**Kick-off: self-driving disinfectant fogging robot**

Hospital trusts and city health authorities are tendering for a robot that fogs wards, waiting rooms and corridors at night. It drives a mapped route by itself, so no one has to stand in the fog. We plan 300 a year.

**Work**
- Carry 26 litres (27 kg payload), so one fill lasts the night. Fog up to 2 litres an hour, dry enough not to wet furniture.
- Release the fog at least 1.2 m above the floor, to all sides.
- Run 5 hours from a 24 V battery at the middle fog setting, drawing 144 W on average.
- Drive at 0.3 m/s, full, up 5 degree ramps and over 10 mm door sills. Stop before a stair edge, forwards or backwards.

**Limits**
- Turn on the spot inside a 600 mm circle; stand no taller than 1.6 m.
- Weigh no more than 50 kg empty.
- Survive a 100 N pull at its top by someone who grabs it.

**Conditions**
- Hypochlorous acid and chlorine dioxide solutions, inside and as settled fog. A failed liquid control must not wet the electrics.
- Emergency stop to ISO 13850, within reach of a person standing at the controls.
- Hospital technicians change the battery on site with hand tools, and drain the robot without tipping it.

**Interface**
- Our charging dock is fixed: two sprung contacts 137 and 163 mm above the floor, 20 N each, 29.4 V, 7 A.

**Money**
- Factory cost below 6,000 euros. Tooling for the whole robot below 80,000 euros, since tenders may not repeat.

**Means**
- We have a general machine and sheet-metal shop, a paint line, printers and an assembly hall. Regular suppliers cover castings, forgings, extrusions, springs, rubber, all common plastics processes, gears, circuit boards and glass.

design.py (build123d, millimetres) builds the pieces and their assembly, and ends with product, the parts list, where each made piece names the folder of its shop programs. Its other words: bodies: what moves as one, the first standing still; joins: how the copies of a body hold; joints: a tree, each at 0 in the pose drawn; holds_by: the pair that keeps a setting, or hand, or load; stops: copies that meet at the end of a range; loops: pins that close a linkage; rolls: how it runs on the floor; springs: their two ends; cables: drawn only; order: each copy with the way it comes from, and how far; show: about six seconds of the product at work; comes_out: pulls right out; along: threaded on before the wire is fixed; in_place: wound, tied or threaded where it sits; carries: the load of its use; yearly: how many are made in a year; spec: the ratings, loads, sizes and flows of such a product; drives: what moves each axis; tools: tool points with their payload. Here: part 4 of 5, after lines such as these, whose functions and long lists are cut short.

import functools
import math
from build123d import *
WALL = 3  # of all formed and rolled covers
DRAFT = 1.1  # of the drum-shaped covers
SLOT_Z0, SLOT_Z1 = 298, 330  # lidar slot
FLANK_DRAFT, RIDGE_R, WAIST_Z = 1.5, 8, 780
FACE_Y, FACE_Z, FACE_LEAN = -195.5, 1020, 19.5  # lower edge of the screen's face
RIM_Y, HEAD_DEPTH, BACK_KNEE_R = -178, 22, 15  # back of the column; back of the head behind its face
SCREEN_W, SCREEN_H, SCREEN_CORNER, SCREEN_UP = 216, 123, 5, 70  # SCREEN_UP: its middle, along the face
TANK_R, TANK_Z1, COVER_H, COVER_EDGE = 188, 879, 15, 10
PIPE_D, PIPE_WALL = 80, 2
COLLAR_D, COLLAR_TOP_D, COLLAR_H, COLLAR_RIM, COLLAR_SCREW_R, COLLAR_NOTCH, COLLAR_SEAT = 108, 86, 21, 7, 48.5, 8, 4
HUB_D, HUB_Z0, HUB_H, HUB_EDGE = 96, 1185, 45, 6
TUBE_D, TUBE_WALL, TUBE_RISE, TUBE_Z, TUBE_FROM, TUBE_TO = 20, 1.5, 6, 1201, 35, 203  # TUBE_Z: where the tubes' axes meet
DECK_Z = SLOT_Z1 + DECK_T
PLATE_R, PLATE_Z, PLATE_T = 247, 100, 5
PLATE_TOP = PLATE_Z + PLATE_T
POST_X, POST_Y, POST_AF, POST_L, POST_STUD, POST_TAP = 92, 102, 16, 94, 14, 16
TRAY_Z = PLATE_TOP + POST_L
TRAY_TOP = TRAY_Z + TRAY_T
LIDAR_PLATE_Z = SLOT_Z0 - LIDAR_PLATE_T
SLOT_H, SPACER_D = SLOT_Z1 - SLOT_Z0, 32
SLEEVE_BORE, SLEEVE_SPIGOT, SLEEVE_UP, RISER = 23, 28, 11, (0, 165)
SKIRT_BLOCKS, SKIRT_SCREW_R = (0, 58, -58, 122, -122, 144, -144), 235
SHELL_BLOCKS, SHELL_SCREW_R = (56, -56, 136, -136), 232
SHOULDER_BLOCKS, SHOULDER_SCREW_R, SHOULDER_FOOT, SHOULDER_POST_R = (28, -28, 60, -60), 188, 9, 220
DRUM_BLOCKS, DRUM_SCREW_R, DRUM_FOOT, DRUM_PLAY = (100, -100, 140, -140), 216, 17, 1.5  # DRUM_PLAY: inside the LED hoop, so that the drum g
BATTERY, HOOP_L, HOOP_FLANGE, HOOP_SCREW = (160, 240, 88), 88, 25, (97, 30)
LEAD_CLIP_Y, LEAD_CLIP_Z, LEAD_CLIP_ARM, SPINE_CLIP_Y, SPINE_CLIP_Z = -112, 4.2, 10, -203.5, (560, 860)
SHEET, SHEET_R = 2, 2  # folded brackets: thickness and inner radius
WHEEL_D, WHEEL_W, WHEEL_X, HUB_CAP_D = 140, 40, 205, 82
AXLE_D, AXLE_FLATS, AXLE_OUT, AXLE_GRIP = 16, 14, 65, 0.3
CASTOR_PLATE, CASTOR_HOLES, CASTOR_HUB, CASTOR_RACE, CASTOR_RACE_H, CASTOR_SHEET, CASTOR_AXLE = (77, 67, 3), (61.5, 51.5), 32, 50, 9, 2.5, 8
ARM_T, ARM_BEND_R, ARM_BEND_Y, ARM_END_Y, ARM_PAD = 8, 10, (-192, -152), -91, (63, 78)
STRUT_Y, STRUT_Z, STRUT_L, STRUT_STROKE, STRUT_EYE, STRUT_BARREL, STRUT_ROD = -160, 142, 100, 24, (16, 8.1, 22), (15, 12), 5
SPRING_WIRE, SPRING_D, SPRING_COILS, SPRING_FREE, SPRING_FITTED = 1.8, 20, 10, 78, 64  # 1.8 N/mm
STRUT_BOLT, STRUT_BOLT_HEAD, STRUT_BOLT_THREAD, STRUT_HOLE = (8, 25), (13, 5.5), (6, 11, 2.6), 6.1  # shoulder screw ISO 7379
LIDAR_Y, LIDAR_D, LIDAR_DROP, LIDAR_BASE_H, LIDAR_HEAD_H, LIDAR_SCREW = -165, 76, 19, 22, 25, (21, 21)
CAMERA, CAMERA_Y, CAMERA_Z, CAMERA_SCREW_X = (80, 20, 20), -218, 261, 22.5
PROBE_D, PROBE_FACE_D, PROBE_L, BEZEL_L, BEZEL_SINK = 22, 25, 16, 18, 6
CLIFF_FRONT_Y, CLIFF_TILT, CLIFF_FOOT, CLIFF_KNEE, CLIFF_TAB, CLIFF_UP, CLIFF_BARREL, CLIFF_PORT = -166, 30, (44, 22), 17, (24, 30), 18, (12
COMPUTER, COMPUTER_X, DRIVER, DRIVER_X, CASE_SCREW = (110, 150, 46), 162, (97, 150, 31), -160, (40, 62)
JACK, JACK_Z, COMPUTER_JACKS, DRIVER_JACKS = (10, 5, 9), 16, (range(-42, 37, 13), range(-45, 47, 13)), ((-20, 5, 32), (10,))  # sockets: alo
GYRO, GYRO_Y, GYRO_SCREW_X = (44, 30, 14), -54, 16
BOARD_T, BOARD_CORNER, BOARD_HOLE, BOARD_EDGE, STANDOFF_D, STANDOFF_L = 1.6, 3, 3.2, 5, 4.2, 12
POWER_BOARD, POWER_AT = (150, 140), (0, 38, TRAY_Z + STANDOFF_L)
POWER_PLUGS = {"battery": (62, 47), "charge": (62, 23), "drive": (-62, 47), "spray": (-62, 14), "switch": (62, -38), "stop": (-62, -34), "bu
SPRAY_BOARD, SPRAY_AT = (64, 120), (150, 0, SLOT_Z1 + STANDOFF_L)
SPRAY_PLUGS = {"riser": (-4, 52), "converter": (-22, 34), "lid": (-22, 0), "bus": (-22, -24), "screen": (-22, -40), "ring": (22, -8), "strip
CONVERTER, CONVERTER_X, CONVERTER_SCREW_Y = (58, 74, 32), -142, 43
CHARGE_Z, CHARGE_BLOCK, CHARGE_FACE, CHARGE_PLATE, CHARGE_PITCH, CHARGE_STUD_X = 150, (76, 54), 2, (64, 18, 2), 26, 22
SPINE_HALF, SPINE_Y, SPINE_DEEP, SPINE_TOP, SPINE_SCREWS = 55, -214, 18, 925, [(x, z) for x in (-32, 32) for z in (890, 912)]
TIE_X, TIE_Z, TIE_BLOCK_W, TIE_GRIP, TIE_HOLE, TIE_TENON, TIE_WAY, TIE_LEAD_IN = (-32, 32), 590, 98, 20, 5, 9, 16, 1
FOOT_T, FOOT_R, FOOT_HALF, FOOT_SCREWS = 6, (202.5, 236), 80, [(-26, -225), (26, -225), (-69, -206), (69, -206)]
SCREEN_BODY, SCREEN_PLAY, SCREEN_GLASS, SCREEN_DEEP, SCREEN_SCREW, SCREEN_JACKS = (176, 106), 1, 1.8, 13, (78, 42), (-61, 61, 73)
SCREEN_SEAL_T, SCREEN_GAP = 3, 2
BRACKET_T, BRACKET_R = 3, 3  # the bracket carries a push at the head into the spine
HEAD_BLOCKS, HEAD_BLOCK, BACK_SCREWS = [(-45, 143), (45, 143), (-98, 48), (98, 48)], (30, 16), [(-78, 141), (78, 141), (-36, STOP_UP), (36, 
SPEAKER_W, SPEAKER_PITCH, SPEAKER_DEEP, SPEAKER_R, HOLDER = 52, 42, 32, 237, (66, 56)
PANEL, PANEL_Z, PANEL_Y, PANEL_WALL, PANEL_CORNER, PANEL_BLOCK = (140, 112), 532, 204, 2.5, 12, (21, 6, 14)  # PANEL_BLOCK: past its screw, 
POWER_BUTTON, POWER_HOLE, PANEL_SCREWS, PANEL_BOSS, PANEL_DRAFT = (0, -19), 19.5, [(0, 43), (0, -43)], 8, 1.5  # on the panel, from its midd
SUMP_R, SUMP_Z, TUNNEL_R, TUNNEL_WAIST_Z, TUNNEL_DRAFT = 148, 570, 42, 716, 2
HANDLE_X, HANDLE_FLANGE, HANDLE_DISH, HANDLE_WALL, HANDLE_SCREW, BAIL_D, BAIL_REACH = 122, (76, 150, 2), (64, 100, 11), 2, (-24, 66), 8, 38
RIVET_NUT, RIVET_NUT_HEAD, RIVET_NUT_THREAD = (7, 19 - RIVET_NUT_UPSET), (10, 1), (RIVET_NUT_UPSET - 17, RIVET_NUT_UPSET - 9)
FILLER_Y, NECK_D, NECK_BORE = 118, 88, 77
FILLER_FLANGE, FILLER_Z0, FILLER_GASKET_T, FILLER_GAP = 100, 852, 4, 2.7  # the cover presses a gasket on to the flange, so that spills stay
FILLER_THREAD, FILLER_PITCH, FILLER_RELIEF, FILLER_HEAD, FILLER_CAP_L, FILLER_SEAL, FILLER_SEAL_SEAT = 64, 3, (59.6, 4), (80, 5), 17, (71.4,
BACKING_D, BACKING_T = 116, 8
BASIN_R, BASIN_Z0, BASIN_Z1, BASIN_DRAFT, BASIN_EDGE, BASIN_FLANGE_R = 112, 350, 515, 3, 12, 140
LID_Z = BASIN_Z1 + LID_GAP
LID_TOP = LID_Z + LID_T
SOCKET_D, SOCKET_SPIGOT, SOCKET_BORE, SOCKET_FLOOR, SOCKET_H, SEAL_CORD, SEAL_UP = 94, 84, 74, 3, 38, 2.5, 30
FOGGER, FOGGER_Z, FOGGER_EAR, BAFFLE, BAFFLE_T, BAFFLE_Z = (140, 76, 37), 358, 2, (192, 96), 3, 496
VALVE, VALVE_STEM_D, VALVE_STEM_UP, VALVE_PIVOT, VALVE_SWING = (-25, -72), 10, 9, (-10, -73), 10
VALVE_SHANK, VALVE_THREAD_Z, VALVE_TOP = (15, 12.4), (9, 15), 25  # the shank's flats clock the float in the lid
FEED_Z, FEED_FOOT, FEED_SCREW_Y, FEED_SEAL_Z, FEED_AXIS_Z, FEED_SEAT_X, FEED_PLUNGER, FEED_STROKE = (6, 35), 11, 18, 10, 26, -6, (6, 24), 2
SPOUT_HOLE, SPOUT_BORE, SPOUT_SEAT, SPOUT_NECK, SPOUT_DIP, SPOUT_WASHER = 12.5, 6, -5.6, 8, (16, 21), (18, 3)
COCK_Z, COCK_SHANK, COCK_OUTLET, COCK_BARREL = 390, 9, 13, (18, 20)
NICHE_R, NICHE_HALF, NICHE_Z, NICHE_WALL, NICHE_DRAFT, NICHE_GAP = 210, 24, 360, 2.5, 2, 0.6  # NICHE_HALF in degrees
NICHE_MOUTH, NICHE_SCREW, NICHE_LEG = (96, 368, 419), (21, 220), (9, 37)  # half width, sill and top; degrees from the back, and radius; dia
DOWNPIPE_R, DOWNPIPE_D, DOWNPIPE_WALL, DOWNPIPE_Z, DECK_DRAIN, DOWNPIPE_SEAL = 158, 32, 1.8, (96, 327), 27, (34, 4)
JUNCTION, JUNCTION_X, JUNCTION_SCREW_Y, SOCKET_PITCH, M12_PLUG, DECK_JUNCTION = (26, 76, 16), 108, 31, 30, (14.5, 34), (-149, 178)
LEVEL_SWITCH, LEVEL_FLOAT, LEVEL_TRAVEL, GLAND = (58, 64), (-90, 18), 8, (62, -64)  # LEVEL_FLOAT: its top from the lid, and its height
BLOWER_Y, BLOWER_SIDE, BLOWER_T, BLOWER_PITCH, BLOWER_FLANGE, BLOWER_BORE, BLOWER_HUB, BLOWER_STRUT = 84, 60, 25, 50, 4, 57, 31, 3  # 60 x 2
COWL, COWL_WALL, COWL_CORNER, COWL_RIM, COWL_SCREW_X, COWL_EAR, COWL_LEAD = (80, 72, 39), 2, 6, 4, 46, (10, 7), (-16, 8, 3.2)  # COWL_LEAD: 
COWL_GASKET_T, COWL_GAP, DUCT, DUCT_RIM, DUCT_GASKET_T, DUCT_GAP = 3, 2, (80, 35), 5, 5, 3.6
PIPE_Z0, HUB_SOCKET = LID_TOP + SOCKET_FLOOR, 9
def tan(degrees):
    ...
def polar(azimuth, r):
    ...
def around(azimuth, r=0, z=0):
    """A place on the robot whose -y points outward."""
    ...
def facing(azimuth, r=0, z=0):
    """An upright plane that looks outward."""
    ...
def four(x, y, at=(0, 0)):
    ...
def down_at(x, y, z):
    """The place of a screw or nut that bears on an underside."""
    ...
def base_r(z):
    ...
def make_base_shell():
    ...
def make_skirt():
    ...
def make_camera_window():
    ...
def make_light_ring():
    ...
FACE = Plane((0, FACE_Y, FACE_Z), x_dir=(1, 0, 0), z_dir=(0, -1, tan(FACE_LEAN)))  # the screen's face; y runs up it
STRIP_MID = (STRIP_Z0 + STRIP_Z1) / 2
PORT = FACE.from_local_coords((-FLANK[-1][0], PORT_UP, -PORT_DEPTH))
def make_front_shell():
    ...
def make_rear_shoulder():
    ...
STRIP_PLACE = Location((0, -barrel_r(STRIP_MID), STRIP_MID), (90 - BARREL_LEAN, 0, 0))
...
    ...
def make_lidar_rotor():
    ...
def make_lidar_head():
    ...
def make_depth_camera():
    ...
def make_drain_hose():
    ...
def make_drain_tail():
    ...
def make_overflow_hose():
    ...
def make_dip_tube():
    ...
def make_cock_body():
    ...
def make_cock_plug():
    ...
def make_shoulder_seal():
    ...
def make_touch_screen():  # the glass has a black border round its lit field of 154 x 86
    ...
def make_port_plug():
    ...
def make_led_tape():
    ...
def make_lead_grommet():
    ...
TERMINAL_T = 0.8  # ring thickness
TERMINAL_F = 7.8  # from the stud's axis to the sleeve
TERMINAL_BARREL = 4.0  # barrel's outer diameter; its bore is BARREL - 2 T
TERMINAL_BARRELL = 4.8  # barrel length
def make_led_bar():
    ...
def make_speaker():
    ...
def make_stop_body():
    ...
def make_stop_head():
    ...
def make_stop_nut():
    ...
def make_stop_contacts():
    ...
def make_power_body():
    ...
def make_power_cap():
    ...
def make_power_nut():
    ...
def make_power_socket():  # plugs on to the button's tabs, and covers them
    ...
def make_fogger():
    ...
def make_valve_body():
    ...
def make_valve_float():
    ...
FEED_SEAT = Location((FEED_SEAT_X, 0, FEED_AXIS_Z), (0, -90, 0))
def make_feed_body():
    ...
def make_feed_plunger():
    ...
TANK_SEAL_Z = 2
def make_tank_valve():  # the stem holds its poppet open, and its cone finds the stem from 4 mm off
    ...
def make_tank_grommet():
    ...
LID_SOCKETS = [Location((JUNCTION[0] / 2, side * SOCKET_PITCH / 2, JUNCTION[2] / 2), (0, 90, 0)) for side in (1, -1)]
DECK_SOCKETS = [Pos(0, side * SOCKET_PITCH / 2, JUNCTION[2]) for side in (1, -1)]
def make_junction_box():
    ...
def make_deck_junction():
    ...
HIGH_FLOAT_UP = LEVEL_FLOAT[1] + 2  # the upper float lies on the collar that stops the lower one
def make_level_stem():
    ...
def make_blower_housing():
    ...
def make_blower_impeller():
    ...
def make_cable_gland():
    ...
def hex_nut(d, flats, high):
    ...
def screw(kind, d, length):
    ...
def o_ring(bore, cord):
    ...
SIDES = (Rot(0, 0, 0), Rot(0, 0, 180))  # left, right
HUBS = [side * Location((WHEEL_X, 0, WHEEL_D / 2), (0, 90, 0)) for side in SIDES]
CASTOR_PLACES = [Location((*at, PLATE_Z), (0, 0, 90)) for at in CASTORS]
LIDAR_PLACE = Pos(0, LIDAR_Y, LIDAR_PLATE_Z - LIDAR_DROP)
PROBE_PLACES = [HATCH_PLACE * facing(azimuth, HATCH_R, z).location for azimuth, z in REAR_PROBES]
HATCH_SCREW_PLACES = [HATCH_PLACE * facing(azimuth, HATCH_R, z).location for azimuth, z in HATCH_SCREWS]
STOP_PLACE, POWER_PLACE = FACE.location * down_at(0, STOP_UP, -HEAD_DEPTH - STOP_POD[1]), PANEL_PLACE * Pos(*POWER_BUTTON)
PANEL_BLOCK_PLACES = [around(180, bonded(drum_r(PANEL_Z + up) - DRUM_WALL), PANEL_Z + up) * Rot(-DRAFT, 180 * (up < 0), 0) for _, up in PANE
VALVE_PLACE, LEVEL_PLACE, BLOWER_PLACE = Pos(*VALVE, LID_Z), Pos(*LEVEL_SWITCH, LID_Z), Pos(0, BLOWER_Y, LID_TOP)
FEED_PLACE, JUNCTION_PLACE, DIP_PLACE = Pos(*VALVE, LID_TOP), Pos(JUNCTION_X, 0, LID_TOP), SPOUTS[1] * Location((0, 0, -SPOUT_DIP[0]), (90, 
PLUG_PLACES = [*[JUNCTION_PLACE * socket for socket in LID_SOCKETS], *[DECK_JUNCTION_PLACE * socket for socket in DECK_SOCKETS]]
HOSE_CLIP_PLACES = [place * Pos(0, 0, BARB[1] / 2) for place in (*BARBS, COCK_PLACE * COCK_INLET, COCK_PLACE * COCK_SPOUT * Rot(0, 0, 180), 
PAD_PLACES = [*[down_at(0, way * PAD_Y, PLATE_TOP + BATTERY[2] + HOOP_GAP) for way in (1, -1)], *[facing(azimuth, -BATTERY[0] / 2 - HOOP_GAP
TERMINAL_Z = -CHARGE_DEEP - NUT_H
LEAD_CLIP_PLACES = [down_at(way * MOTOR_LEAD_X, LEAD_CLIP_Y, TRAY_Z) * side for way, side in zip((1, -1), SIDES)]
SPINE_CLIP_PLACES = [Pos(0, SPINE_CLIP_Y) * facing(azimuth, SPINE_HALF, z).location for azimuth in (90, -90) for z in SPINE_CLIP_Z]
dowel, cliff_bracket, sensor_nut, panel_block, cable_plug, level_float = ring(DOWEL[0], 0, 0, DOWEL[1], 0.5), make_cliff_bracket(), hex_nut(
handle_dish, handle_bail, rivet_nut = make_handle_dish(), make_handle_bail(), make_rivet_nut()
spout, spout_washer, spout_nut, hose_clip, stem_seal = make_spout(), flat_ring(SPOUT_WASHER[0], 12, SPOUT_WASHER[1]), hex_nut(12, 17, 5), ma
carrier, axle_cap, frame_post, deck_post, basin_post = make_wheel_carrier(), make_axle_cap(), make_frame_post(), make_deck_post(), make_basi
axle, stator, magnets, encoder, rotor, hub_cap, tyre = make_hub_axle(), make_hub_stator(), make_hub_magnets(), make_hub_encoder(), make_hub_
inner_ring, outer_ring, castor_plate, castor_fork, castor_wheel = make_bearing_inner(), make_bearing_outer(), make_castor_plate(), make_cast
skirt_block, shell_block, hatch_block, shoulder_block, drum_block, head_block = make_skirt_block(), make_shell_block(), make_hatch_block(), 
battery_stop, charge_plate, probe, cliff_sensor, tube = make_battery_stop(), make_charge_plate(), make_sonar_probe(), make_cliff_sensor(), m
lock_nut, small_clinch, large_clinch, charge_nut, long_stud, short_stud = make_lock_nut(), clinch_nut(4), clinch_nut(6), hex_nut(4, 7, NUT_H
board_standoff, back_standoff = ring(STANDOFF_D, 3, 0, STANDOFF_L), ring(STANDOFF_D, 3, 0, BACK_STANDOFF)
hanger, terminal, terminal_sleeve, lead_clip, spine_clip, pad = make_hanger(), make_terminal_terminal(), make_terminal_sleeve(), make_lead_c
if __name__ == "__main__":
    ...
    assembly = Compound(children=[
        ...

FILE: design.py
        *[hub * rotor for hub in HUBS],  # Motor rotor
        *[hub * hub_cap for hub in HUBS],  # Hub cap
        *[hub * tyre for hub in HUBS],  # Tyre
        *[hub * Pos(0, 0, z) * inner_ring for hub in HUBS for z in BEARING_Z],  # Bearing inner ring
        *[hub * Pos(0, 0, z) * outer_ring for hub in HUBS for z in BEARING_Z],  # Bearing outer ring
        *[place * castor_plate for place in CASTOR_PLACES],  # Castor plate
        *[place * castor_fork for place in CASTOR_PLACES],  # Castor fork
        *[place * CASTOR_AXLE_AT * castor_wheel for place in CASTOR_PLACES],  # Castor wheel
        *[down_at(*at, PLATE_Z - CASTOR_PLATE[2]) * screw("ISO7380", 5, 8) for at in CASTOR_SCREWS],  # Castor screw, thread lock
        *[place * cliff_bracket for place in CLIFF_PLACES],  # Cliff bracket
        *[Pos(*at, PLATE_TOP + SHEET) * large_clinch for at in CLIFF_BOLTS],  # Bracket nut
        *[down_at(*at, PLATE_Z) * screw("ISO7380", 6, 16) for at in CLIFF_BOLTS[8:]],  # Bracket bolt, thread lock
        *[place * CLIFF_EYE * cliff_sensor for place in CLIFF_PLACES],  # Cliff sensor
        *[place * CLIFF_EYE * face * sensor_nut for place in CLIFF_PLACES for face in (Pos(0, 0, SHEET), down_at(0, 0, 0))],  # Sensor nut
        *[Pos(*at, z) * frame_post for z in (PLATE_TOP, TRAY_TOP) for at in POSTS],  # Frame post
        *[down_at(*at, PLATE_Z) * screw("ISO7380", 8, 16) for at in POSTS],  # Post screw, thread lock
        Pos(0, 0, PLATE_TOP) * make_battery(),  # Battery-1
        Pos(0, 0, PLATE_TOP) * make_battery_hoop(),  # Battery hoop-1
        *[place * pad for place in PAD_PLACES],  # Battery pad
        *[side * Pos(0, BATTERY[1] / 2, PLATE_TOP) * battery_stop for side in SIDES],  # Battery stop
        *[Pos(*at, PLATE_TOP + SHEET) * screw("ISO7380", 5, 8) for at in BATTERY_SCREWS],  # Bracket screw, thread lock
        Pos(0, 0, TRAY_Z) * make_board_tray(),  # Board tray-1
        *[place * lead_clip for place in LEAD_CLIP_PLACES],  # Lead clip
        *[Pos(*at, TRAY_TOP) * small_clinch for at in LEAD_CLIP_SCREWS],  # Clip nut
        *[place * Pos(LEAD_CLIP_ARM, 0, 2.4) * screw("ISO7380", 4, 8) for place in LEAD_CLIP_PLACES],  # Clip screw
        Pos(COMPUTER_X, 0, TRAY_TOP) * make_computer(),  # Navigation computer-1
        Pos(DRIVER_X, 0, TRAY_TOP) * make_motor_driver(),  # Motor driver-1
        Pos(0, GYRO_Y, TRAY_TOP) * make_gyroscope(),  # Gyroscope-1
        *[down_at(*at, TRAY_Z) * screw("ISO7380", 3, 6) for at in CASE_SCREWS],  # Case screw, thread lock
        *[Pos(*at, z) * board_standoff for z, places in ((TRAY_Z, POWER_STANDOFFS), (SLOT_Z1, SPRAY_STANDOFFS)) for at in places],  # Board standoff
        Pos(*POWER_AT) * make_power_board(),  # Power board-1
        Pos(*SPRAY_AT) * make_spray_board(),  # Spray board-1
        *[Pos(*at, z + BOARD_T) * screw("ISO7380", 3, 6) for z, places in ((POWER_AT[2], POWER_STANDOFFS), (SPRAY_AT[2], SPRAY_STANDOFFS)) for at in places],  # Board screw, thread lock
        Location() * make_skirt(),  # Skirt-1
        *[around(azimuth, SKIRT_SCREW_R, PLATE_TOP) * skirt_block for azimuth in SKIRT_BLOCKS],  # Skirt block
        *[down_at(*polar(azimuth, SKIRT_SCREW_R), PLATE_Z) * screw("TAPPING", 4.2, 16) for azimuth in SKIRT_BLOCKS],  # Skirt screw
        Location() * make_base_shell(),  # Base shell-1
        Location() * make_camera_window(),  # Camera window-1
        *[around(azimuth, SHELL_SCREW_R, LIDAR_PLATE_Z) * shell_block for azimuth in SHELL_BLOCKS],  # Shell block
        *[around(azimuth, SHELL_SCREW_R, SLOT_Z0) * screw("TAPPING", 4.2, 16) for azimuth in SHELL_BLOCKS],  # Shell screw
        *[around(azimuth, base_r(z) - WALL, z) * Rot(-DRAFT, 180 * (azimuth < 180), 0) * hatch_block for azimuth, z in HATCH_SCREWS],  # Hatch block
        HATCH_PLACE * make_rear_cover(),  # Rear cover-1
        *[place * screw("TAPPING", 4.2, 13) for place in HATCH_SCREW_PLACES],  # Rear cover screw
        *[place * probe for place in PROBE_PLACES],  # Rear sonar
        CHARGE_PLACE * make_charge_block(),  # Charge block-1
        *[CHARGE_PLACE * Pos(0, way * CHARGE_PITCH / 2) * charge_plate for way in (1, -1)],  # Charge plate
        *[CHARGE_PLACE * down_at(*at, CHARGE_PLATE[2]) * long_stud for at in CHARGE_STUDS],  # Charge stud
        *[CHARGE_PLACE * down_at(*at, -CHARGE_DEEP) * charge_nut for at in CHARGE_STUDS],  # Charge nut
        *[CHARGE_PLACE * down_at(*at, TERMINAL_Z) * terminal for at in CHARGE_STUDS[2:]],  # Ring terminal
        *[CHARGE_PLACE * down_at(*at, TERMINAL_Z) * terminal_sleeve for at in CHARGE_STUDS[2:]],  # Terminal sleeve
        *[CHARGE_PLACE * down_at(*at, TERMINAL_Z - TERMINAL_T) * lock_nut for at in CHARGE_STUDS[2:]],  # Terminal nut
        Pos(0, 0, LIDAR_PLATE_Z) * make_lidar_plate(),  # Lidar plate-1
        Pos(0, LIDAR_Y, LIDAR_PLATE_Z) * make_sensor_mount(),  # Sensor mount-1
        *[down_at(*at, LIDAR_PLATE_Z - SHEET) * small_clinch for at in MOUNT_SCREWS],  # Mount nut
        *[Pos(*at, SLOT_Z0) * screw("ISO7380", 4, 8) for at in MOUNT_SCREWS],  # Mount screw, thread lock
        LIDAR_PLACE * make_lidar_base(),  # Lidar base-1
        LIDAR_PLACE * make_lidar_rotor(),  # Lidar rotor-1
        LIDAR_PLACE * make_lidar_head(),  # Lidar head-1
        *[LIDAR_PLACE * down_at(*at, -SHEET) * screw("ISO7380", 3, 6) for at in four(*LIDAR_SCREW)],  # Lidar screw
        facing(0, -CAMERA_Y, CAMERA_Z).location * make_depth_camera(),  # Depth camera-1
        *[facing(0, -CAMERA_Y, CAMERA_Z).location * down_at(way * CAMERA_SCREW_X, 0, -SHEET) * screw("ISO7380", 3, 6) for way in (1, -1)],  # Camera screw, thread lock
        *[Pos(*at, SLOT_Z0) * deck_post for at in POSTS],  # Deck post
        Pos(*RISER, SLOT_Z0) * make_riser_sleeve(),  # Riser sleeve-1
        Pos(*DOWNPIPE) * make_downpipe(),  # Downpipe-1
        Pos(*DOWNPIPE, DOWNPIPE_Z[1]) * make_downpipe_seal(),  # Downpipe seal-1
        Pos(0, 0, SLOT_Z1) * make_deck(),  # Deck-1
        *[Pos(*at, DECK_Z) * screw("ISO7380", 8, 16) for at in POSTS],  # Deck screw, thread lock
        Pos(CONVERTER_X, 0, DECK_Z) * make_converter(),  # Converter-1
        *[Pos(*at, SLOT_Z1) * short_stud for at in CONVERTER_STUDS],  # Converter stud
        *[Pos(*at, DECK_Z + 3) * lock_nut for at in CONVERTER_STUDS],  # Converter nut
        Pos(0, 0, DECK_Z) * make_board_hood(),  # Board hood-1
        *[Pos(*at, SLOT_Z1) * short_stud for at in HOOD_STUDS],  # Hood stud
        *[Pos(*at, DECK_Z + SHEET) * lock_nut for at in HOOD_STUDS],  # Hood nut
        DECK_JUNCTION_PLACE * make_deck_junction(),  # Deck junction box-1
        *[Pos(*at, DECK_Z + JUNCTION[2]) * screw("ISO7380", 4, 20) for at in DECK_JUNCTION_SCREWS],  # Deck junction screw
        PLUG_PLACES[2] * cable_plug,  # Stop plug-1
        PLUG_PLACES[3] * cable_plug,  # Network plug-1
        Pos(0, 0, DECK_Z) * make_spine_foot(),  # Spine foot-1
        Pos(0, SPINE_Y, SPINE_Z) * make_spine(),  # Spine-1
        *[down_at(*at, SLOT_Z1) * screw("ISO7380", 6, 10) for at in FOOT_SCREWS],  # Foot screw, thread lock
        *[Location((x, SPINE_Y, z), (90, 0, 0)) * small_clinch for x, z in SPINE_SCREWS + SPINE_TIES],  # Spine nut
        *[Location((x, SPINE_Y + SHEET + BRACKET_T, z), (-90, 0, 0)) * screw("ISO7380", 4, 8) for x, z in SPINE_SCREWS],  # Spine screw, thread lock
        facing(0, -SPINE_Y, STRIP_MID).location * make_led_bar(),  # LED bar-1
        *[place * spine_clip for place in SPINE_CLIP_PLACES],  # Spine clip
        Location() * make_screen_bracket(),  # Screen bracket-1
        FACE.location * Pos(0, SCREEN_UP) * make_touch_screen(),  # Touch screen-1
        FACE.location * down_at(0, SCREEN_UP, SCREEN_GAP) * make_screen_seal(),  # Screen seal-1
        *[FACE.location * down_at(*at, -SCREEN_DEEP - BRACKET_T) * screw("ISO7380", 3, 8) for at in SCREEN_SCREWS],  # Screen screw
        Location() * make_led_hoop(),  # LED hoop-1
        Location() * make_led_tape(),  # LED tape-1
        LED_PORT_PLACE * make_lead_grommet(),  # Lead grommet-1
        Location() * make_light_ring(),  # Light ring-1
        Location() * make_front_shell(),  # Front shell-1
        Location() * make_rear_shoulder(),  # Rear shoulder-1
        *[around(azimuth, SHOULDER_SCREW_R, DECK_Z) * shoulder_block for azimuth in SHOULDER_BLOCKS],  # Shoulder block
        *[Pos(*at, DECK_Z + SHOULDER_FOOT) * screw("ISO7380", 4, 12) for at in COVER_SCREWS],  # Cover screw
        *[place * screw("TAPPING", 4.2, 16) for place in REAR_SCREW_PLACES],  # Rear shoulder screw
        STRIP_PLACE * make_light_strip(),  # Light strip-1
        BEZEL_PLACE * make_sonar_bezel(),  # Sonar bezel-1
        BEZEL_PLACE * Pos(0, 0, -BEZEL_SINK) * probe,  # Front sonar-1
        SPEAKER_PLACE * make_speaker_holder(),  # Speaker holder-1
        SPEAKER_PLACE * make_speaker(),  # Speaker-1
        *[SPEAKER_PLACE * down_at(*at, -2) * screw("TAPPING", 2.9, 9.5) for at in four(SPEAKER_PITCH / 2, SPEAKER_PITCH / 2)],  # Speaker screw
        Location((PORT.X - PORT.Y * tan(FLANK_DRAFT), PORT.Y, PORT.Z), (0, -90, 0)) * make_port_plug(),  # Port plug-1
        *[FACE.location * Location((x, up, -SCREEN_DEEP), (0, 0, 90 * (up < SCREEN_UP))) * head_block for x, up in HEAD_BLOCKS],  # Head block
        *[FACE.location * down_at(*at, -SCREEN_DEEP - BRACKET_T) * screw("TAPPING", 2.9, 9.5) for at in HEAD_BLOCKS],  # Head screw
        *[FACE.location * down_at(*at, -SCREEN_DEEP) * back_standoff for at in BACK_SCREWS],  # Back standoff
        Location() * make_head_back(),  # Head back-1
        *[FACE.location * down_at(*at, -HEAD_DEPTH) * screw("ISO7380", 3, 8) for at in BACK_SCREWS],  # Back screw
        Location() * make_lower_drum(),  # Lower drum-1
        Location() * make_shoulder_seal(),  # Shoulder seal-1
        *[around(azimuth, DRUM_SCREW_R, DECK_Z) * drum_block for azimuth in DRUM_BLOCKS],  # Drum block
        *[Pos(*at, DECK_Z + DRUM_FOOT) * screw("ISO7380", 4, 20) for at in DRUM_SCREWS],  # Drum screw
        Pos(0, 0, TIE_Z) * make_tie_block(),  # Tie block-1
        *[Location((x, TIE_Y, z), (-90, 0, 0)) * screw("ISO7380", 4, 25) for x, z in SPINE_TIES],  # Tie screw, nylon patch
        *[place * panel_block for place in PANEL_BLOCK_PLACES],  # Panel block
        PANEL_PLACE * make_rear_panel(),  # Rear panel-1
        *[PANEL_PLACE * Pos(*at) * screw("TAPPING", 4.2, 22) for at in PANEL_SCREWS],  # Panel screw
        PANEL_PLACE * down_at(0, DUCT_UP, -DUCT_L) * make_duct_gasket(),  # Duct gasket-1
        STOP_PLACE * make_stop_pod(),  # Stop pod-1
        STOP_PLACE * make_stop_body(),  # Stop button body-1
        STOP_PLACE * make_stop_head(),  # Stop button head-1
        STOP_PLACE * down_at(0, 0, -WALL) * make_stop_nut(),  # Stop button nut-1
        STOP_PLACE * make_stop_contacts(),  # Stop button contacts-1
        POWER_PLACE * make_power_body(),  # Power button body-1
        POWER_PLACE * make_power_cap(),  # Power button cap-1

        POWER_PLACE * down_at(0, 0, -PANEL_WALL) * make_power_nut(),  # Power button nut-1
        POWER_PLACE * make_power_socket(),  # Power button socket-1
        *[Pos(*at, DECK_Z) * basin_post for at in LID_SCREWS],  # Basin post
        *[down_at(*at, SLOT_Z1) * screw("ISO7380", 5, 12) for at in LID_SCREWS],  # Basin post screw, thread lock
        Location() * make_basin(),  # Basin-1
        *[place * spout for place in SPOUTS],  # Spout
        *[place * Pos(0, 0, SPOUT_SEAT) * spout_washer for place in SPOUTS],  # Spout washer
        *[place * spout_nut for place in SPOUTS],  # Spout nut
        Location() * make_drain_hose(),  # Drain hose-1
        Location() * make_overflow_hose(),  # Overflow hose-1
        Location() * make_drain_tail(),  # Drain tail hose-1
        DIP_PLACE * make_dip_tube(),  # Dip hose-1
        *[place * hose_clip for place in HOSE_CLIP_PLACES],  # Hose clip
        COCK_PLACE * make_cock_body(),  # Drain cock body-1
        COCK_PLACE * make_cock_plug(),  # Drain cock plug-1
        COCK_PLACE * down_at(0, 0, -NICHE_WALL) * spout_nut,  # Drain cock nut-1
        Location() * make_drain_niche(),  # Drain niche-1
        *[Pos(*at, DECK_Z + NICHE_LEG[1]) * screw("ISO7380", 4, 40) for at in NICHE_SCREWS],  # Niche screw
        Pos(0, 0, BASIN_Z1) * make_basin_gasket(),  # Basin gasket-1
        Pos(0, 0, LID_Z) * make_basin_lid(),  # Basin lid-1
        *[Pos(*at, LID_TOP) * screw("ISO7380", 5, 20) for at in LID_SCREWS],  # Lid screw
        Pos(0, 0, LID_TOP) * make_pipe_socket(),  # Pipe socket-1
        Pos(0, 0, LID_TOP + SEAL_UP) * o_ring(PIPE_D, SEAL_CORD),  # Pipe seal-1
        Pos(0, 0, FOGGER_Z) * make_fogger(),  # Ultrasonic atomiser-1
        *[down_at(*at, FOGGER_Z) * screw("ISO7380", 5, 12) for at in HANGERS],  # Atomiser screw
        *[Pos(*at, HANGER_Z) * hanger for at in HANGERS],  # Hanger
        Pos(0, 0, BAFFLE_Z) * make_baffle(),  # Baffle-1
        *[Pos(*at, LID_TOP) * screw("ISO7380", 5, 20) for at in HANGERS],  # Hanger screw
        VALVE_PLACE * make_valve_body(),  # Float valve body-1
        VALVE_PLACE * make_valve_float(),  # Float valve arm-1
        FEED_PLACE * hex_nut(12, 19, 4),  # Float valve nut-1
        FEED_PLACE * make_feed_body(),  # Feed valve body-1
        FEED_PLACE * FEED_SEAT * make_feed_plunger(),  # Feed valve plunger-1
        *[Pos(*at, LID_TOP + FEED_FOOT) * screw("ISO7380", 4, 20) for at in FEED_FIXINGS],  # Feed valve screw
        *[Pos(*VALVE, z) * stem_seal for z in (LID_TOP + FEED_SEAL_Z, SUMP_Z + TANK_SEAL_Z)],  # Stem seal
        JUNCTION_PLACE * make_junction_box(),  # Junction box-1
        *[Pos(*at, LID_TOP + JUNCTION[2]) * screw("ISO7380", 4, 25) for at in JUNCTION_FIXINGS],  # Junction screw
        PLUG_PLACES[0] * cable_plug,  # Lid plug-1
        PLUG_PLACES[1] * cable_plug,  # Atomiser plug-1
        LEVEL_PLACE * make_level_stem(),  # Level switch stem-1
        *[LEVEL_PLACE * Pos(0, 0, up) * level_float for up in (0, HIGH_FLOAT_UP)],  # Level switch float
        BLOWER_PLACE * make_blower_housing(),  # Blower housing-1
        BLOWER_PLACE * make_blower_impeller(),  # Blower impeller-1
        *[Pos(*at, LID_TOP + BLOWER_FLANGE) * screw("ISO7380", 4, 12) for at in BLOWER_FIXINGS],  # Blower screw
        BLOWER_PLACE * make_blower_cowl(),  # Blower cowl-1
        BLOWER_PLACE * down_at(0, 0, COWL_GAP) * make_cowl_gasket(),  # Cowl gasket-1
        *[Pos(*at, LID_TOP + COWL_EAR[1]) * screw("ISO7380", 4, 16) for at in COWL_FIXINGS],  # Cowl screw
        down_at(*GLAND, LID_Z) * make_cable_gland(),  # Cable gland-1
        Location() * make_inner_tank(),  # Inner tank-1
        Pos(*VALVE, SUMP_Z) * make_tank_grommet(),  # Tank grommet-1
        Pos(*VALVE, SUMP_Z) * make_tank_valve(),  # Tank valve-1
        Location() * make_tank_shell(),  # Tank shell-1
        Location() * make_tank_cover(),  # Tank cover-1
        Pos(0, 0, TANK_Z1 - WALL - BACKING_T) * make_backing_ring(),  # Backing ring-1
        Pos(0, 0, TANK_Z1) * make_pipe_collar(),  # Pipe collar-1
        *[Pos(*at, TANK_Z1 + COLLAR_SEAT) * screw("TAPPING", 2.9, 16) for at in COLLAR_SCREWS],  # Collar screw
        *[Pos(*at, BOSS_TOP) * rivet_nut for at in HANDLE_SCREWS],  # Rivet nut
        *[place * handle_dish for place in HANDLE_PLACES],  # Handle dish
        *[place * handle_bail for place in HANDLE_PLACES],  # Handle bail
        *[Pos(*at, TANK_Z1 + HANDLE_FLANGE[2]) * screw("ISO7380", 5, 16) for at in HANDLE_SCREWS],  # Handle screw
        Pos(0, FILLER_Y, FILLER_LEDGE) * make_neck_gasket(),  # Neck gasket-1
        Pos(0, FILLER_Y, 0) * make_filler_neck(),  # Filler neck-1
        Pos(0, FILLER_Y, FILLER_SEAT) * make_filler_cap(),  # Filler cap-1
        Pos(0, FILLER_Y, FILLER_SEAL_Z) * make_filler_seal(),  # Filler seal-1
        Pos(0, 0, PIPE_Z0) * make_fog_pipe(),  # Fog pipe-1
        Pos(0, 0, HUB_Z0) * make_outlet_hub(),  # Outlet hub-1
        *[Pos(0, 0, HUB_Z0) * place * Pos(0, 0, TUBE_FROM) * tube for place in TUBES],  # Outlet tube
    ])


# ---------------------------------------------------------------- product
ABOVE, BELOW, AHEAD, BEHIND = [0, 0, 1], [0, 0, -1], [0, -1, 0], [0, 1, 0]
WHITE, BLACK, TURQUOISE = "white paint", "black paint", "#70f5e8 plastic"
STEEL, ALUMINIUM_SHEET, ALUMINIUM, STAINLESS = "mild steel S235", "aluminium 5052-H32", "aluminium 6061-T6", "stainless steel 316"
THREAD_PITCH = {3: 0.5, 4: 0.7, 5: 0.8, 6: 1, 8: 1.25, 12: 1.5, 16: 1, 19: 1}
HUB_MOTOR = "brushless hub servo motor 24 V 150 W, 140 x 40 solid tyre, 4 N m, with 1024 line encoder and Hall sensors"
CASTOR = "swivel plate castor 75 x 25, 100 high, polyurethane, 70 kg"
LIDAR = "2D lidar scanner 360 deg, 25 m, 10 Hz, with brushless motor and encoder, 5 V 2.5 W"
STOP_SWITCH = "mushroom emergency stop switch for a 16 mm hole, 30 mm head, latching, 2 NC contacts, IP65"
POWER_SWITCH = "stainless on-off button for a 19 mm hole, latching, 5 A, with keyed plug-on socket"
FLOAT_VALVE = "mini float valve M12, PP with FKM seat and washer, flatted shank, lock nut, 10 mm stem"
FEED_VALVE = "solenoid valve 2/2, normally closed, 24 V 3 W, PP and FKM, 3 mm seat, 10 mm stem and socket"
LEVEL_SENSOR = "double reed float switch M8, 120 long, PP, 10 W"
BLOWER = "axial fan 60 x 60 x 25, 24 V, 38 m3/h, 4500 rpm, IP68, with potted brushless motor and Hall sensor"
SONAR = "ultrasonic range sensor 22 mm, RS485, 5 V, in its rubber sleeve"
RING_TERMINAL = "crimp ring terminal M4, blue, 1.5-2.5 mm2"
BULKHEAD = "elbow bulkhead hose fitting M12 x 8 mm, PP, with FKM washer and nut"
DRAIN_COCK = "bulkhead angle stopcock M12 for 8 mm hose, PP, with nut"
CLIFF_SENSOR = "infrared sensor M12 with background suppression, 12 V, 200 mm, with two nuts"
BUFFER = "rubber foot 20 x 10, screw hole M4, 9 kg"
SCREEN = "7 inch open-frame capacitive touch computer 12 V 8 W, 216 x 123 cover glass, with audio amplifier"
STRUT = f"spring strut, {STRUT_L} between 8 mm eyes, {STRUT_STROKE} stroke, oil damped in rebound, with coil spring {SPRING_WIRE} x {SPRING_D}, {SPRING_COILS} coils, {SPRING_FREE} free"
HANDLE = "flush folding lifting handle 150 x 76, glass-filled PP, 40 kg"


def xyz(vector):
    return [round(v, 4) for v in vector]


def point(place, *local):
    return xyz((place * Pos(*local)).position)


def outward(place, way=1):
    return xyz(Plane(place).z_dir * way)


def copies(name, first, last=None):
    """The names of copies 1 to first, or first to last."""
    return [f"{name}-{k}" for k in (range(first, last + 1) if last else range(1, first + 1))]


def pair(name, side):
    """The two copies on the left (1) or the right (2) side."""
    return copies(name, 2 * side - 1, 2 * side)


def thread(d, z0, z1, at=(0, 0), male=False, pitch=None):
    return {"male": male, "d": d, "pitch": pitch or THREAD_PITCH[d], "from": [*at, z0], "to": [*at, z1]}


def taps(places, z=0):
    return [thread(3, z, z + 6, at) for at in places]


def socket_threads(sockets):
    return [{**thread(12, 0, 0, pitch=1), "from": point(socket, 0, 0, 0), "to": point(socket, 0, 0, -10)} for socket in sockets]


def made(folder, material, finish, **more):
    return {"folder": folder, "material": material, "finish": finish, **more}


def unit(name, material, finish, grams, **more):
    return {"bought": name, "material": material, "finish": finish, "grams": grams, **more}


def put(names, way=None, travel=30):
    step = {"put": [names] if isinstance(names, str) else names}
    return {**step, "from": way, "travel": travel} if way else step


def group(name, *steps):
    return {"group": name, "steps": list(steps)}


def motor_fixed(side):
    return [f"Motor axle-{side}", f"Motor stator-{side}", f"Motor encoder-{side}", *pair("Bearing inner ring", side)]


def motor_turning(side):
    return [f"Motor rotor-{side}", f"Motor magnet ring-{side}", f"Hub cap-{side}", f"Tyre-{side}", *pair("Bearing outer ring", side)]


def castor(k):
    return [f"Castor {part}-{k}" for part in ("plate", "fork", "wheel")]


def rocker(side, name):
    """All that swings with a wheel's carrier."""
    fixings = [copy for kind in ("Axle screw, thread lock", "Pivot bush", "Rocker buffer", "Buffer washer", "Buffer screw, thread lock", "Arm dowel", "Arm screw, thread lock") for copy in pair(kind, side)]
    return [f"Wheel carrier-{side}", f"Axle cap-{side}", f"{name.title()} castor arm-1", f"Castor plate-{2 * side - 1}", *copies("Castor screw, thread lock", 8 * side - 7, 8 * side - 4), *fixings, *motor_fixed(side),
            f"Strut bolt-{2 * side - 1}"]


def drive_steps(side, name, way):
    outside, inside = [way, 0, 0], [-way, 0, 0]
    return [
        put(f"Pivot block-{side}", ABOVE), put(pair("Block screw, thread lock", side), BELOW, 110),
        group(f"{name} carrier", put(f"Wheel carrier-{side}"), *[put(bush, end) for bush, end in zip(pair("Pivot bush", side), (outside, inside))], put(pair("Arm dowel", side), inside),
              *[step for k, end in ((2 * side - 1, ABOVE), (2 * side, BELOW)) for step in (put([f"Rocker buffer-{k}", f"Buffer washer-{k}"], end, 110), put(f"Buffer screw, thread lock-{k}", end, 120))],
              put(motor_fixed(side) + motor_turning(side), BELOW, 90), put(f"Axle cap-{side}", BELOW, 70), put(pair("Axle screw, thread lock", side), BELOW, 80)),
        put(f"@{name} carrier", outside, 120), put(f"Pivot pin-{side}", outside, 140),
        {"put": [f"{name.title()} castor arm-1"], "path": [[-way * (ARM_T + 0.5), 0, 0], [0, 0, 100]]}, put(pair("Arm screw, thread lock", side), outside, 120),
        put(f"Strut tower-{side}", inside), put([f"Pivot screw, thread lock-{side}", f"Tower screw, thread lock-{side}"], inside), put([f"Strut {part}-{side}" for part in ("barrel", "rod", "spring")], ABOVE, 130),
        put(f"Strut bolt-{2 * side}", outside, 40), put(f"Strut nut, thread lock-{side}", inside), put(f"Strut bolt-{2 * side - 1}", inside, 40)]


def cliff_steps(k, place):
    up, down = (outward(place * CLIFF_EYE, way) for way in (1, -1))
    return [group(f"cliff sensor {k}", put(f"Cliff bracket-{k}"), put(pair("Bracket nut", k), ABOVE), put(f"Cliff sensor-{k}", up), put(f"Sensor nut-{2 * k - 1}", up, 40), put(f"Sensor nut-{2 * k}", down)),
            put(f"@cliff sensor {k}", ABOVE)]


def spout_steps(k, name):
    outside, inside = (outward(SPOUTS[k - 1], way) for way in (1, -1))
    return [group(f"spout {k}", put(f"Spout-{k}"), put(f"Spout washer-{k}", outside)), put(f"@spout {k}", inside), put(f"Spout nut-{k}", outside),
            group(f"hose {k}", put(f"{name} hose-1"), put(f"Hose clip-{k}", inside)), put(f"@hose {k}", outside)]


def lead(d, *corners, finish="black rubber", starts_on="frame"):
    """A cable that runs straight from corner to corner, and takes each at 3.4 diameters' radius."""
    p = [Vector(*c) for c in corners]
    ways = [(b - a).normalized() for a, b in zip(p, p[1:])]
    stations = [(p[0], ways[0])]
    for q, before, after in zip(p[1:], ways, ways[1:]):
        short = 3.4 * d * tan(before.get_angle(after) / 2)
        stations += [(q - before * short, before), (q + after * short, after)]
    stations.append((p[-1], ways[-1]))
    return {"d": d, "finish": finish, "through": [[starts_on if k < 3 else "frame", xyz(q), xyz(way)] for k, (q, way) in enumerate(stations)]}


def rise(at, z):
    """The start of a lead that leaves upward."""
    return [at, (*at[:2], z)]


def power_plug(name, z, across=0):
    return rise((POWER_AT[0] + POWER_PLUGS[name][0], POWER_AT[1] + POWER_PLUGS[name][1] + across, POWER_AT[2] + BOARD_T), z)


def spray_plug(name, z):
    return rise((SPRAY_AT[0] + SPRAY_PLUGS[name][0], SPRAY_AT[1] + SPRAY_PLUGS[name][1], SPRAY_AT[2] + BOARD_T), z)


def computer_jack(k, y):
    """The start of a lead that leaves the computer's front or back, and runs to y."""
    x, z = COMPUTER_X + COMPUTER_JACKS[y > 0][k], TRAY_TOP + JACK_Z
    return [(x, math.copysign(COMPUTER[1] / 2 - JACK[1], y), z), (x, y, z)]


def driver_jack(k, y):
    x, z = DRIVER_X + DRIVER_JACKS[y > 0][k], TRAY_TOP + JACK_Z
    return [(x, math.copysign(DRIVER[1] / 2 - JACK[1], y), z), (x, y, z)]


def screen_jack(k, y):
    """The end of a lead that comes up the column at y."""
    foot, top = (on_face(up, (WALL + SCREEN_DEEP) / 2) for up in (0, SCREEN_UP - SCREEN_BODY[1] / 2 + JACK[1]))
    return [(SCREEN_JACKS[k], y, foot[1] + (y - foot[0]) / tan(FACE_LEAN)), (SCREEN_JACKS[k], *top)]


def riser(azimuth, z0, z1):
    """A lead's place in the sleeve that crosses the lidar slot."""
    x, y = (a + b for a, b in zip(RISER, polar(azimuth, 6.5)))
    return [(x, y, z0), (x, y, z1)]


def sweep_round(r, z, *azimuths):
    return [(*polar(azimuth, r), z) for azimuth in azimuths]


def motor_lead(way, y):
    """The start of a motor's lead: a free loop from the axle to its clip under the tray, and on to y."""
    x, z = way * MOTOR_LEAD_X, TRAY_Z - LEAD_CLIP_Z
    return [(way * (WHEEL_X - AXLE_OUT + 2), 0, WHEEL_D / 2), (x, 0, WHEEL_D / 2), (x, 0, 184), (x, -60, 184), (x, -95, z), (x, y, z)]


def charge_lead(way, depth):
    """The start of the lead from the upper (1) or the lower (-1) charge plate."""
    z = TERMINAL_Z - TERMINAL_BARREL / 2
    return [point(CHARGE_PLACE, x, way * CHARGE_PITCH / 2, deep) for x, deep in ((TERMINAL_F + TERMINAL_BARRELL - TERMINAL_T - CHARGE_STUD_X, z), (10, z), (10, -depth))]


def back_of(place, depth, run):
    """The end of a lead that comes to a panel part from behind."""
    return [point(place, 0, 0, -depth - run), point(place, 0, 0, -depth)]


def cliff_lead(k):
    """The start of a cliff sensor's lead."""
    return [point(CLIFF_PLACES[k] * CLIFF_EYE, 0, 0, CLIFF_BARREL[2] + run) for run in (0, 13)]


def junction_port(x, y, run):
    """The end of a lead that comes to the junction box: to one of its ends, or to its inner side."""
    before = (x - run, y) if x < 0 else (x, y + math.copysign(run, y))
    return [point(JUNCTION_PLACE, *at, JUNCTION[2] / 2) for at in (before, (x, y))]


def to_plug(k, run=19):
    """The end of a lead that comes to an M12 plug."""
    return [point(PLUG_PLACES[k], 0, 0, M12_PLUG[1] + z) for z in (run, 0)]


def column_lead(across, z, y):
    """The start of a lead that leaves the deck's junction box by the drum's port, and runs to the foot of the column."""
    return [*[point(DECK_JUNCTION_PLACE, across, -JUNCTION[1] / 2 - run, JUNCTION[2] / 2) for run in (0, 8)], (-179, 50, z), (-179, 0, z), *sweep_round(211, z, -90, -68, -48, -32), (SCREEN_JACKS[0], y, z)]


WHEEL_SIDES = ((1, "left", 1), (2, "right", -1))
LIDAR_JACK = (LIDAR_Y + math.sqrt(LIDAR_D ** 2 / 4 - 8 ** 2), LIDAR_PLATE_Z - LIDAR_DROP + 10)
TUBE_MOUTH = point(Pos(0, 0, HUB_Z0) * TUBES[0], 0, 0, TUBE_TO - 5)

product = {
    "name": "Disinfection spraying mobile robot",
    "yearly": 300,
    "pieces": {
        "Base plate": made("base_plate", STEEL, BLACK),
        "Lower cradle": made("lower_cradle", STEEL, BLACK),
        "Pivot block": made("pivot_block", ALUMINIUM, "black anodised"),
        "Pivot pin": made("pivot_pin", "stainless steel 303", "stainless steel"),
        "Strut tower": made("strut_tower", STEEL, "zinc steel"),
        "Left castor arm": made("left_castor_arm", STEEL, BLACK),
        "Right castor arm": made("right_castor_arm", STEEL, BLACK),
        "Cliff bracket": made("cliff_bracket", STEEL, "zinc steel"),
        "Wheel carrier": made("wheel_carrier", ALUMINIUM, "black anodised"),
        "Axle cap": made("axle_cap", "structural steel S355", "zinc steel"),
        "Frame post": made("frame_post", ALUMINIUM, "aluminium", threads=[thread(8, 0, POST_TAP), thread(8, POST_L + POST_RELIEF[1], POST_L + POST_STUD, male=True)]),
        "Deck post": made("deck_post", ALUMINIUM, "black anodised", threads=[thread(8, 0, SLOT_H)]),
        "Riser sleeve": made("riser_sleeve", "acetal (POM)", "black plastic"),
        "Downpipe": made("downpipe", "PVC", "black plastic"),
        "Downpipe seal": made("downpipe_seal", "foam", "black foam"),
        "Board hood": made("board_hood", ALUMINIUM_SHEET, "black anodised"),
        "Battery hoop": made("battery_hoop", ALUMINIUM_SHEET, "aluminium"),
        "Battery pad": made("battery_pad", "foam", "black foam"),
        "Battery stop": made("battery_stop", ALUMINIUM_SHEET, "aluminium"),
        "Board tray": made("board_tray", ALUMINIUM_SHEET, "aluminium"),
        "Lidar plate": made("lidar_plate", ALUMINIUM_SHEET, "dark grey paint"),
        "Sensor mount": made("sensor_mount", ALUMINIUM_SHEET, "aluminium"),
        "Deck": made("deck", STEEL, BLACK),
        "Power board": made("power_board", "FR4", "green plastic"),
        "Spray board": made("spray_board", "FR4", "green plastic"),
        "Skirt": made("skirt", "ABS", "#66686a plastic"),
        "Base shell": made("base_shell", "ABS", WHITE),
        "Camera window": made("camera_window", "acrylic", "#3c3e40 plastic"),
        "Rear cover": made("rear_cover", "ABS", WHITE),
        "Charge block": made("charge_block", "PA12", "black plastic"),
        "Charge plate": made("charge_plate", "copper", "nickel"),
        **{name: made(name.lower().replace(" ", "_"), "ABS", "white plastic") for name in ("Skirt block", "Shell block", "Hatch block", "Shoulder block", "Drum block", "Tie block", "Panel block", "Head block", "Backing ring")},
        "Spine": made("spine", STEEL, BLACK),
        "Spine foot": made("spine_foot", STEEL, BLACK),
        "Screen bracket": made("screen_bracket", ALUMINIUM_SHEET, "aluminium"),
        "LED hoop": made("led_hoop", ALUMINIUM_SHEET, "aluminium"),
        "Light ring": made("light_ring", "acrylic", TURQUOISE),
        "Light strip": made("light_strip", "acrylic", TURQUOISE),
        **{name: made(name.lower().replace(" ", "_"), "ABS", WHITE) for name in ("Front shell", "Rear shoulder", "Head back", "Lower drum", "Tank shell", "Tank cover")},
        "Sonar bezel": made("sonar_bezel", "ABS", "#4a4c4c plastic"),
        "Speaker holder": made("speaker_holder", "PA12", "black plastic"),
        "Rear panel": made("rear_panel", "ABS", "white plastic"),
        "Drain niche": made("drain_niche", "ABS", "white plastic"),
        "Blower cowl": made("blower_cowl", "PA12", WHITE),
        "Stop pod": made("stop_pod", "PA12", "yellow paint"),
        **{name: made(name.lower().replace(" ", "_"), "foam", "black foam") for name in ("Screen seal", "Cowl gasket", "Duct gasket")},
        "Basin post": made("basin_post", ALUMINIUM, "aluminium"),
        "Basin": made("basin", "PP", "light grey plastic"),
        "Basin gasket": made("basin_gasket", "foam", "black foam"),
        "Basin lid": made("basin_lid", "PP", "light grey plastic"),
        "Hanger": made("hanger", "PP", "light grey plastic"),
        "Baffle": made("baffle", "PP", "light grey plastic"),
        "Pipe socket": made("pipe_socket", "PP", "light grey plastic"),
        "Inner tank": made("inner_tank", "HDPE", "white plastic"),
        "Filler neck": made("filler_neck", "HDPE", "white plastic", threads=[thread(FILLER_THREAD, FILLER_Z0, FILLER_THREAD_Z, pitch=FILLER_PITCH)]),
        "Filler cap": made("filler_cap", "PP", "white plastic", threads=[thread(FILLER_THREAD, -FILLER_CAP_L, -FILLER_RELIEF[1], male=True, pitch=FILLER_PITCH)]),
        **{name: made(name.lower().replace(" ", "_"), "foam", "white foam") for name in ("Neck gasket", "Filler seal")},
        **{name: made(name.lower().replace(" ", "_"), "PVC", "white plastic") for name in ("Pipe collar", "Fog pipe", "Outlet hub", "Outlet tube")},

        "Motor axle": unit(HUB_MOTOR, "steel C45", "steel", 220),
        "Motor stator": unit(HUB_MOTOR, "electrical steel M400-50A", "copper", 820),
        "Motor encoder": unit(HUB_MOTOR, "PBT-GF30", "green plastic", 15),
        "Motor magnet ring": unit(HUB_MOTOR, STEEL, "nickel", 370),
        "Motor rotor": unit(HUB_MOTOR, "aluminium A380", BLACK, 400),
        "Hub cap": unit(HUB_MOTOR, "aluminium A380", "#606264 paint", 200),
        "Tyre": unit(HUB_MOTOR, "rubber", "black rubber", 240),
        "Bearing inner ring": unit(HUB_MOTOR, "bearing steel 100Cr6", "steel", 20),
        "Bearing outer ring": unit(HUB_MOTOR, "bearing steel 100Cr6", "steel", 19),
        "Pivot bush": unit("flanged composite bush 20 x 23 x 11.5, flange 30", "mild steel strip with sintered bronze and PTFE lining", "tin-plated steel", 12),
        "Strut barrel": unit(STRUT, ALUMINIUM, "black anodised", 32),
        "Strut rod": unit(STRUT, "steel C45", "chrome", 48),
        "Strut spring": unit(STRUT, "spring steel", BLACK, 14),
        "Strut bolt": unit("shoulder screw 8 x 25, M6, ISO 7379, 12.9, with thread lock", "alloy steel 12.9", "blackened steel", 17, threads=[thread(STRUT_BOLT_THREAD[0], -STRUT_BOLT_THREAD[2], -STRUT_BOLT_THREAD[1], male=True)]),
        "Rocker buffer": unit(BUFFER, "rubber", "black rubber", 2.8),
        "Buffer washer": unit(BUFFER, "zinc steel", "zinc steel", 0.6),
        "Castor plate": unit(CASTOR, STEEL, BLACK, 153),
        "Castor fork": unit(CASTOR, STEEL, BLACK, 194),
        "Castor wheel": unit(CASTOR, "PA6", "black plastic", 87),
        "Battery": unit("lithium-ion battery pack 24 V 40 Ah, with protection board (BMS), thermistor, XT60 lead and pull strap", "PVC", "blue plastic", 5000),
        "Navigation computer": unit("fanless navigation computer 12 V 15 W, Wi-Fi, CAN, RS485", ALUMINIUM, "black anodised", 650, threads=taps(four(*CASE_SCREW))),
        "Motor driver": unit("dual hub servo driver 24 V, 15 A a channel, CAN, shorts the windings to brake when its supply is cut", ALUMINIUM, "black anodised", 420, threads=taps(four(*CASE_SCREW))),
        "Gyroscope": unit("six-axis inertial sensor, USB, 5 V 0.2 W", ALUMINIUM, "red paint", 30, threads=taps([(GYRO_SCREW_X, 0), (-GYRO_SCREW_X, 0)])),
        "Converter": unit("potted step-up converter 24 V to 34 V, 4 A", "aluminium A380", "aluminium", 260),
        "Lidar base": unit(LIDAR, "ABS", "black plastic", 120, threads=taps(four(*LIDAR_SCREW))),
        "Lidar rotor": unit(LIDAR, ALUMINIUM, "aluminium", 20),
        "Lidar head": unit(LIDAR, "PC", "black plastic", 50),
        "Depth camera": unit("structured-light depth camera, USB, 5 V 2 W", ALUMINIUM, "black anodised", 55, threads=taps([(CAMERA_SCREW_X, 0), (-CAMERA_SCREW_X, 0)])),
        "Cliff sensor": unit(CLIFF_SENSOR, "PBT-GF30", "black plastic", 16, threads=[thread(*CLIFF_BARREL, male=True, pitch=1)]),
        "Sensor nut": unit(CLIFF_SENSOR, "brass C360", "nickel", 4, threads=[thread(12, 0, 4, pitch=1)]),
        "Front sonar": unit(SONAR, "rubber", "#b4d2a0 plastic", 12),
        "Rear sonar": unit(SONAR, "rubber", "black plastic", 12),
        "Touch screen": unit(SCREEN, "glass", "#141c50 plastic", 620, threads=taps(four(*SCREEN_SCREW), -SCREEN_DEEP)),
        "Shoulder seal": unit("self-adhesive closed-cell EPDM foam tape 6 x 4.5", "foam", "white foam", 3),
        "Port plug": unit("rubber blanking plug 8 mm", "rubber", "dark grey rubber", 1),
        "LED tape": unit("LED tape 24 V 7 W, 10 mm, self-adhesive", "silicone", "white plastic", 35, flexible=True),
        "LED bar": unit("LED bar 24 V 2 W, 12 mm, self-adhesive", ALUMINIUM, "white plastic", 18),
        "Speaker": unit("loudspeaker 52 mm, 4 ohm 3 W", STEEL, BLACK, 85),
        "Stop button body": unit(STOP_SWITCH, "PA6", "black plastic", 5, threads=[thread(16, -9.5, -0.5, male=True)]),
        "Stop button head": unit(STOP_SWITCH, "PA6", "red plastic", 6),
        "Stop button nut": unit(STOP_SWITCH, "PA6", "black plastic", 1.5, threads=[thread(16, 0, 4)]),
        "Stop button contacts": unit(STOP_SWITCH, "PA6", "dark grey plastic", 5),
        "Power button body": unit(POWER_SWITCH, "stainless steel 304", "stainless steel", 16, threads=[thread(19, -16, 0, male=True)]),
        "Power button cap": unit(POWER_SWITCH, "stainless steel 304", "stainless steel", 3),
        "Power button nut": unit(POWER_SWITCH, "brass C360", "nickel", 3, threads=[thread(19, 0, 3)]),
        "Power button socket": unit(POWER_SWITCH, "PA6", "blue plastic", 4),
        "Ultrasonic atomiser": unit("six-head ultrasonic mist module 34 V 110 W, 1.7 MHz, sealed, with dry cut-off", STAINLESS, "stainless steel", 1050),
        "Float valve body": unit(FLOAT_VALVE, "PP", "white plastic", 12, threads=[thread(12, *VALVE_THREAD_Z, male=True)]),
        "Float valve nut": unit(FLOAT_VALVE, "PP", "white plastic", 1, threads=[thread(12, 0, 4)]),
        "Float valve arm": unit(FLOAT_VALVE, "PP", "white plastic", 9),
        "Feed valve body": unit(FEED_VALVE, "PP", "black plastic", 45),
        "Feed valve plunger": unit(FEED_VALVE, "stainless steel 430FR", "stainless steel", 5),  # ferritic, so that the coil draws it
        "Tank valve": unit("self-closing tank outlet with strainer, PP and FKM, 19 mm, for a 10 mm stem", "PP", "white plastic", 6),

        "Junction box": unit("sealed four-way junction box, IP67, with an A-coded 8-pole and a T-coded 4-pole M12 socket", "PBT-GF30", "black plastic", 50, threads=socket_threads(LID_SOCKETS)),
        "Deck junction box": unit("sealed two-way junction box, IP67, with an A-coded and a D-coded 4-pole M12 socket", "PBT-GF30", "black plastic", 45, threads=socket_threads(DECK_SOCKETS)),
        **{name: unit(f"keyed M12 cable plug, IP67, {kind}", "PBT-GF30", "black plastic", 14, threads=[thread(12, -8, 0, male=True, pitch=1)]) for name, kind in {
            "Lid plug": "A-coded, 8 poles, 30 V 2 A", "Atomiser plug": "T-coded, 4 poles, 63 V 12 A", "Stop plug": "A-coded, 4 poles, 4 A", "Network plug": "D-coded, 4 poles, Ethernet"}.items()},
        "Handle dish": unit(HANDLE, "PP-GF30", "white plastic", 36),
        "Handle bail": unit(HANDLE, "PP-GF30", "white plastic", 12),
        "Rivet nut": unit("blind rivet nut M5, flat head, closed end, sheet 3-5.5, stainless", STAINLESS, "stainless steel", 3, threads=[thread(5, *RIVET_NUT_THREAD[::-1])]),
        "Level switch stem": unit(LEVEL_SENSOR, "PP", "white plastic", 6, threads=[thread(8, 0, 12, male=True)]),
        "Level switch float": unit(LEVEL_SENSOR, "PP", "white plastic", 4),
        "Blower housing": unit(BLOWER, "PBT-GF30", "black plastic", 38),
        "Blower impeller": unit(BLOWER, "PBT-GF30", "black plastic", 26),
        "Spout": unit(BULKHEAD, "PP", "white plastic", 3, threads=[thread(12, SPOUT_SEAT, SPOUT_NECK, male=True)]),
        "Spout washer": unit(BULKHEAD, "rubber FKM", "black rubber", 0.8),
        "Spout nut": unit(BULKHEAD, "PP", "white plastic", 1, threads=[thread(12, 0, 5)]),
        "Drain hose": unit("silicone hose 8 x 12, 90 long", "silicone", "clear", 6),
        "Drain tail hose": unit("silicone hose 8 x 12, 115 long", "silicone", "clear", 8),
        "Dip hose": unit("silicone hose 9.5 x 12.5, 43 long", "silicone", "clear", 3),
        "Overflow hose": unit("silicone hose 8 x 12, 405 long", "silicone", "clear", 29),
        "Hose clip": unit("one-ear hose clip 12 mm, 7 wide, stainless", STAINLESS, "stainless steel", 1.5),
        "Drain cock body": unit(DRAIN_COCK, "PP", "white plastic", 5, threads=[thread(12, -COCK_SHANK, 0, male=True)]),
        "Drain cock nut": unit(DRAIN_COCK, "PP", "white plastic", 1, threads=[thread(12, 0, 5)]),
        "Drain cock plug": unit(DRAIN_COCK, "PP", "blue plastic", 2),
        "Tank grommet": unit("top-hat tank grommet 19 x 25, EPDM", "rubber EPDM", "black rubber", 4),
        "Lead grommet": unit("rubber grommet for a 6 mm hole, 6 x 4, 1.5 mm panel", "rubber", "black rubber", 0.2),
        "Lead clip": unit("nylon P-clip 6 mm, 10 wide, M4", "PA6", "black plastic", 0.6),
        "Spine clip": unit("self-adhesive cable clip 16 x 16, for 13 x 7", "PA6", "black plastic", 0.9),
        "Ring terminal": unit(RING_TERMINAL, "copper, tinned", "tin", 0.74),
        "Terminal sleeve": unit(RING_TERMINAL, "pvc", "blue plastic", 0.09),

        "Cable gland": {"bought": "GLAND M12"},
        "Pipe seal": {"bought": "ORING 80x2.5", "material": "rubber EPDM"},
        "Stem seal": {"bought": "ORING 10x2", "material": "rubber EPDM"},
        "Bracket nut": {"bought": "CLINCH M6"},
        "Arm dowel": {"bought": "ISO2338 6x16"},
        "Charge nut": {"bought": "ISO4032 M4"},
        "Strut nut, thread lock": {"bought": "ISO4032 M6"},
        "Charge stud": {"bought": "STUD M4x25"},
        "Board standoff": {"bought": "STANDOFF M3x12"},
        "Back standoff": {"bought": "STANDOFF M3x6"},
        "Axle screw, thread lock": {"bought": "ISO7380 M5x20"},
        "Collar screw": {"bought": "TAPPING 2.9x16", "finish": "blackened steel"},
        **{name: {"bought": size} for size, names in {
            "CLINCH M4": ("Mount nut", "Spine nut", "Clip nut"),
            "ISO10511 M4": ("Terminal nut",),
            "ISO7380 M3x6": ("Case screw, thread lock", "Lidar screw", "Camera screw, thread lock"),
            "ISO7380 M4x8": ("Mount screw, thread lock", "Clip screw"),
            "ISO7380 M4x10": ("Buffer screw, thread lock",),
            "ISO7380 M5x8": ("Bracket screw, thread lock", "Castor screw, thread lock"),
            "ISO7380 M6x16": ("Cradle bolt, thread lock", "Bracket bolt, thread lock", "Tower screw, thread lock"),
            "ISO7380 M6x40": ("Arm screw, thread lock",),
            "ISO7380 M8x16": ("Post screw, thread lock",),
            "ISO7380 M8x20": ("Block screw, thread lock", "Pivot screw, thread lock"),
            "TAPPING 2.9x9.5": ("Speaker screw", "Head screw"),
            "TAPPING 4.2x13": ("Rear cover screw",),
            "TAPPING 4.2x16": ("Skirt screw", "Shell screw")}.items() for name in names},
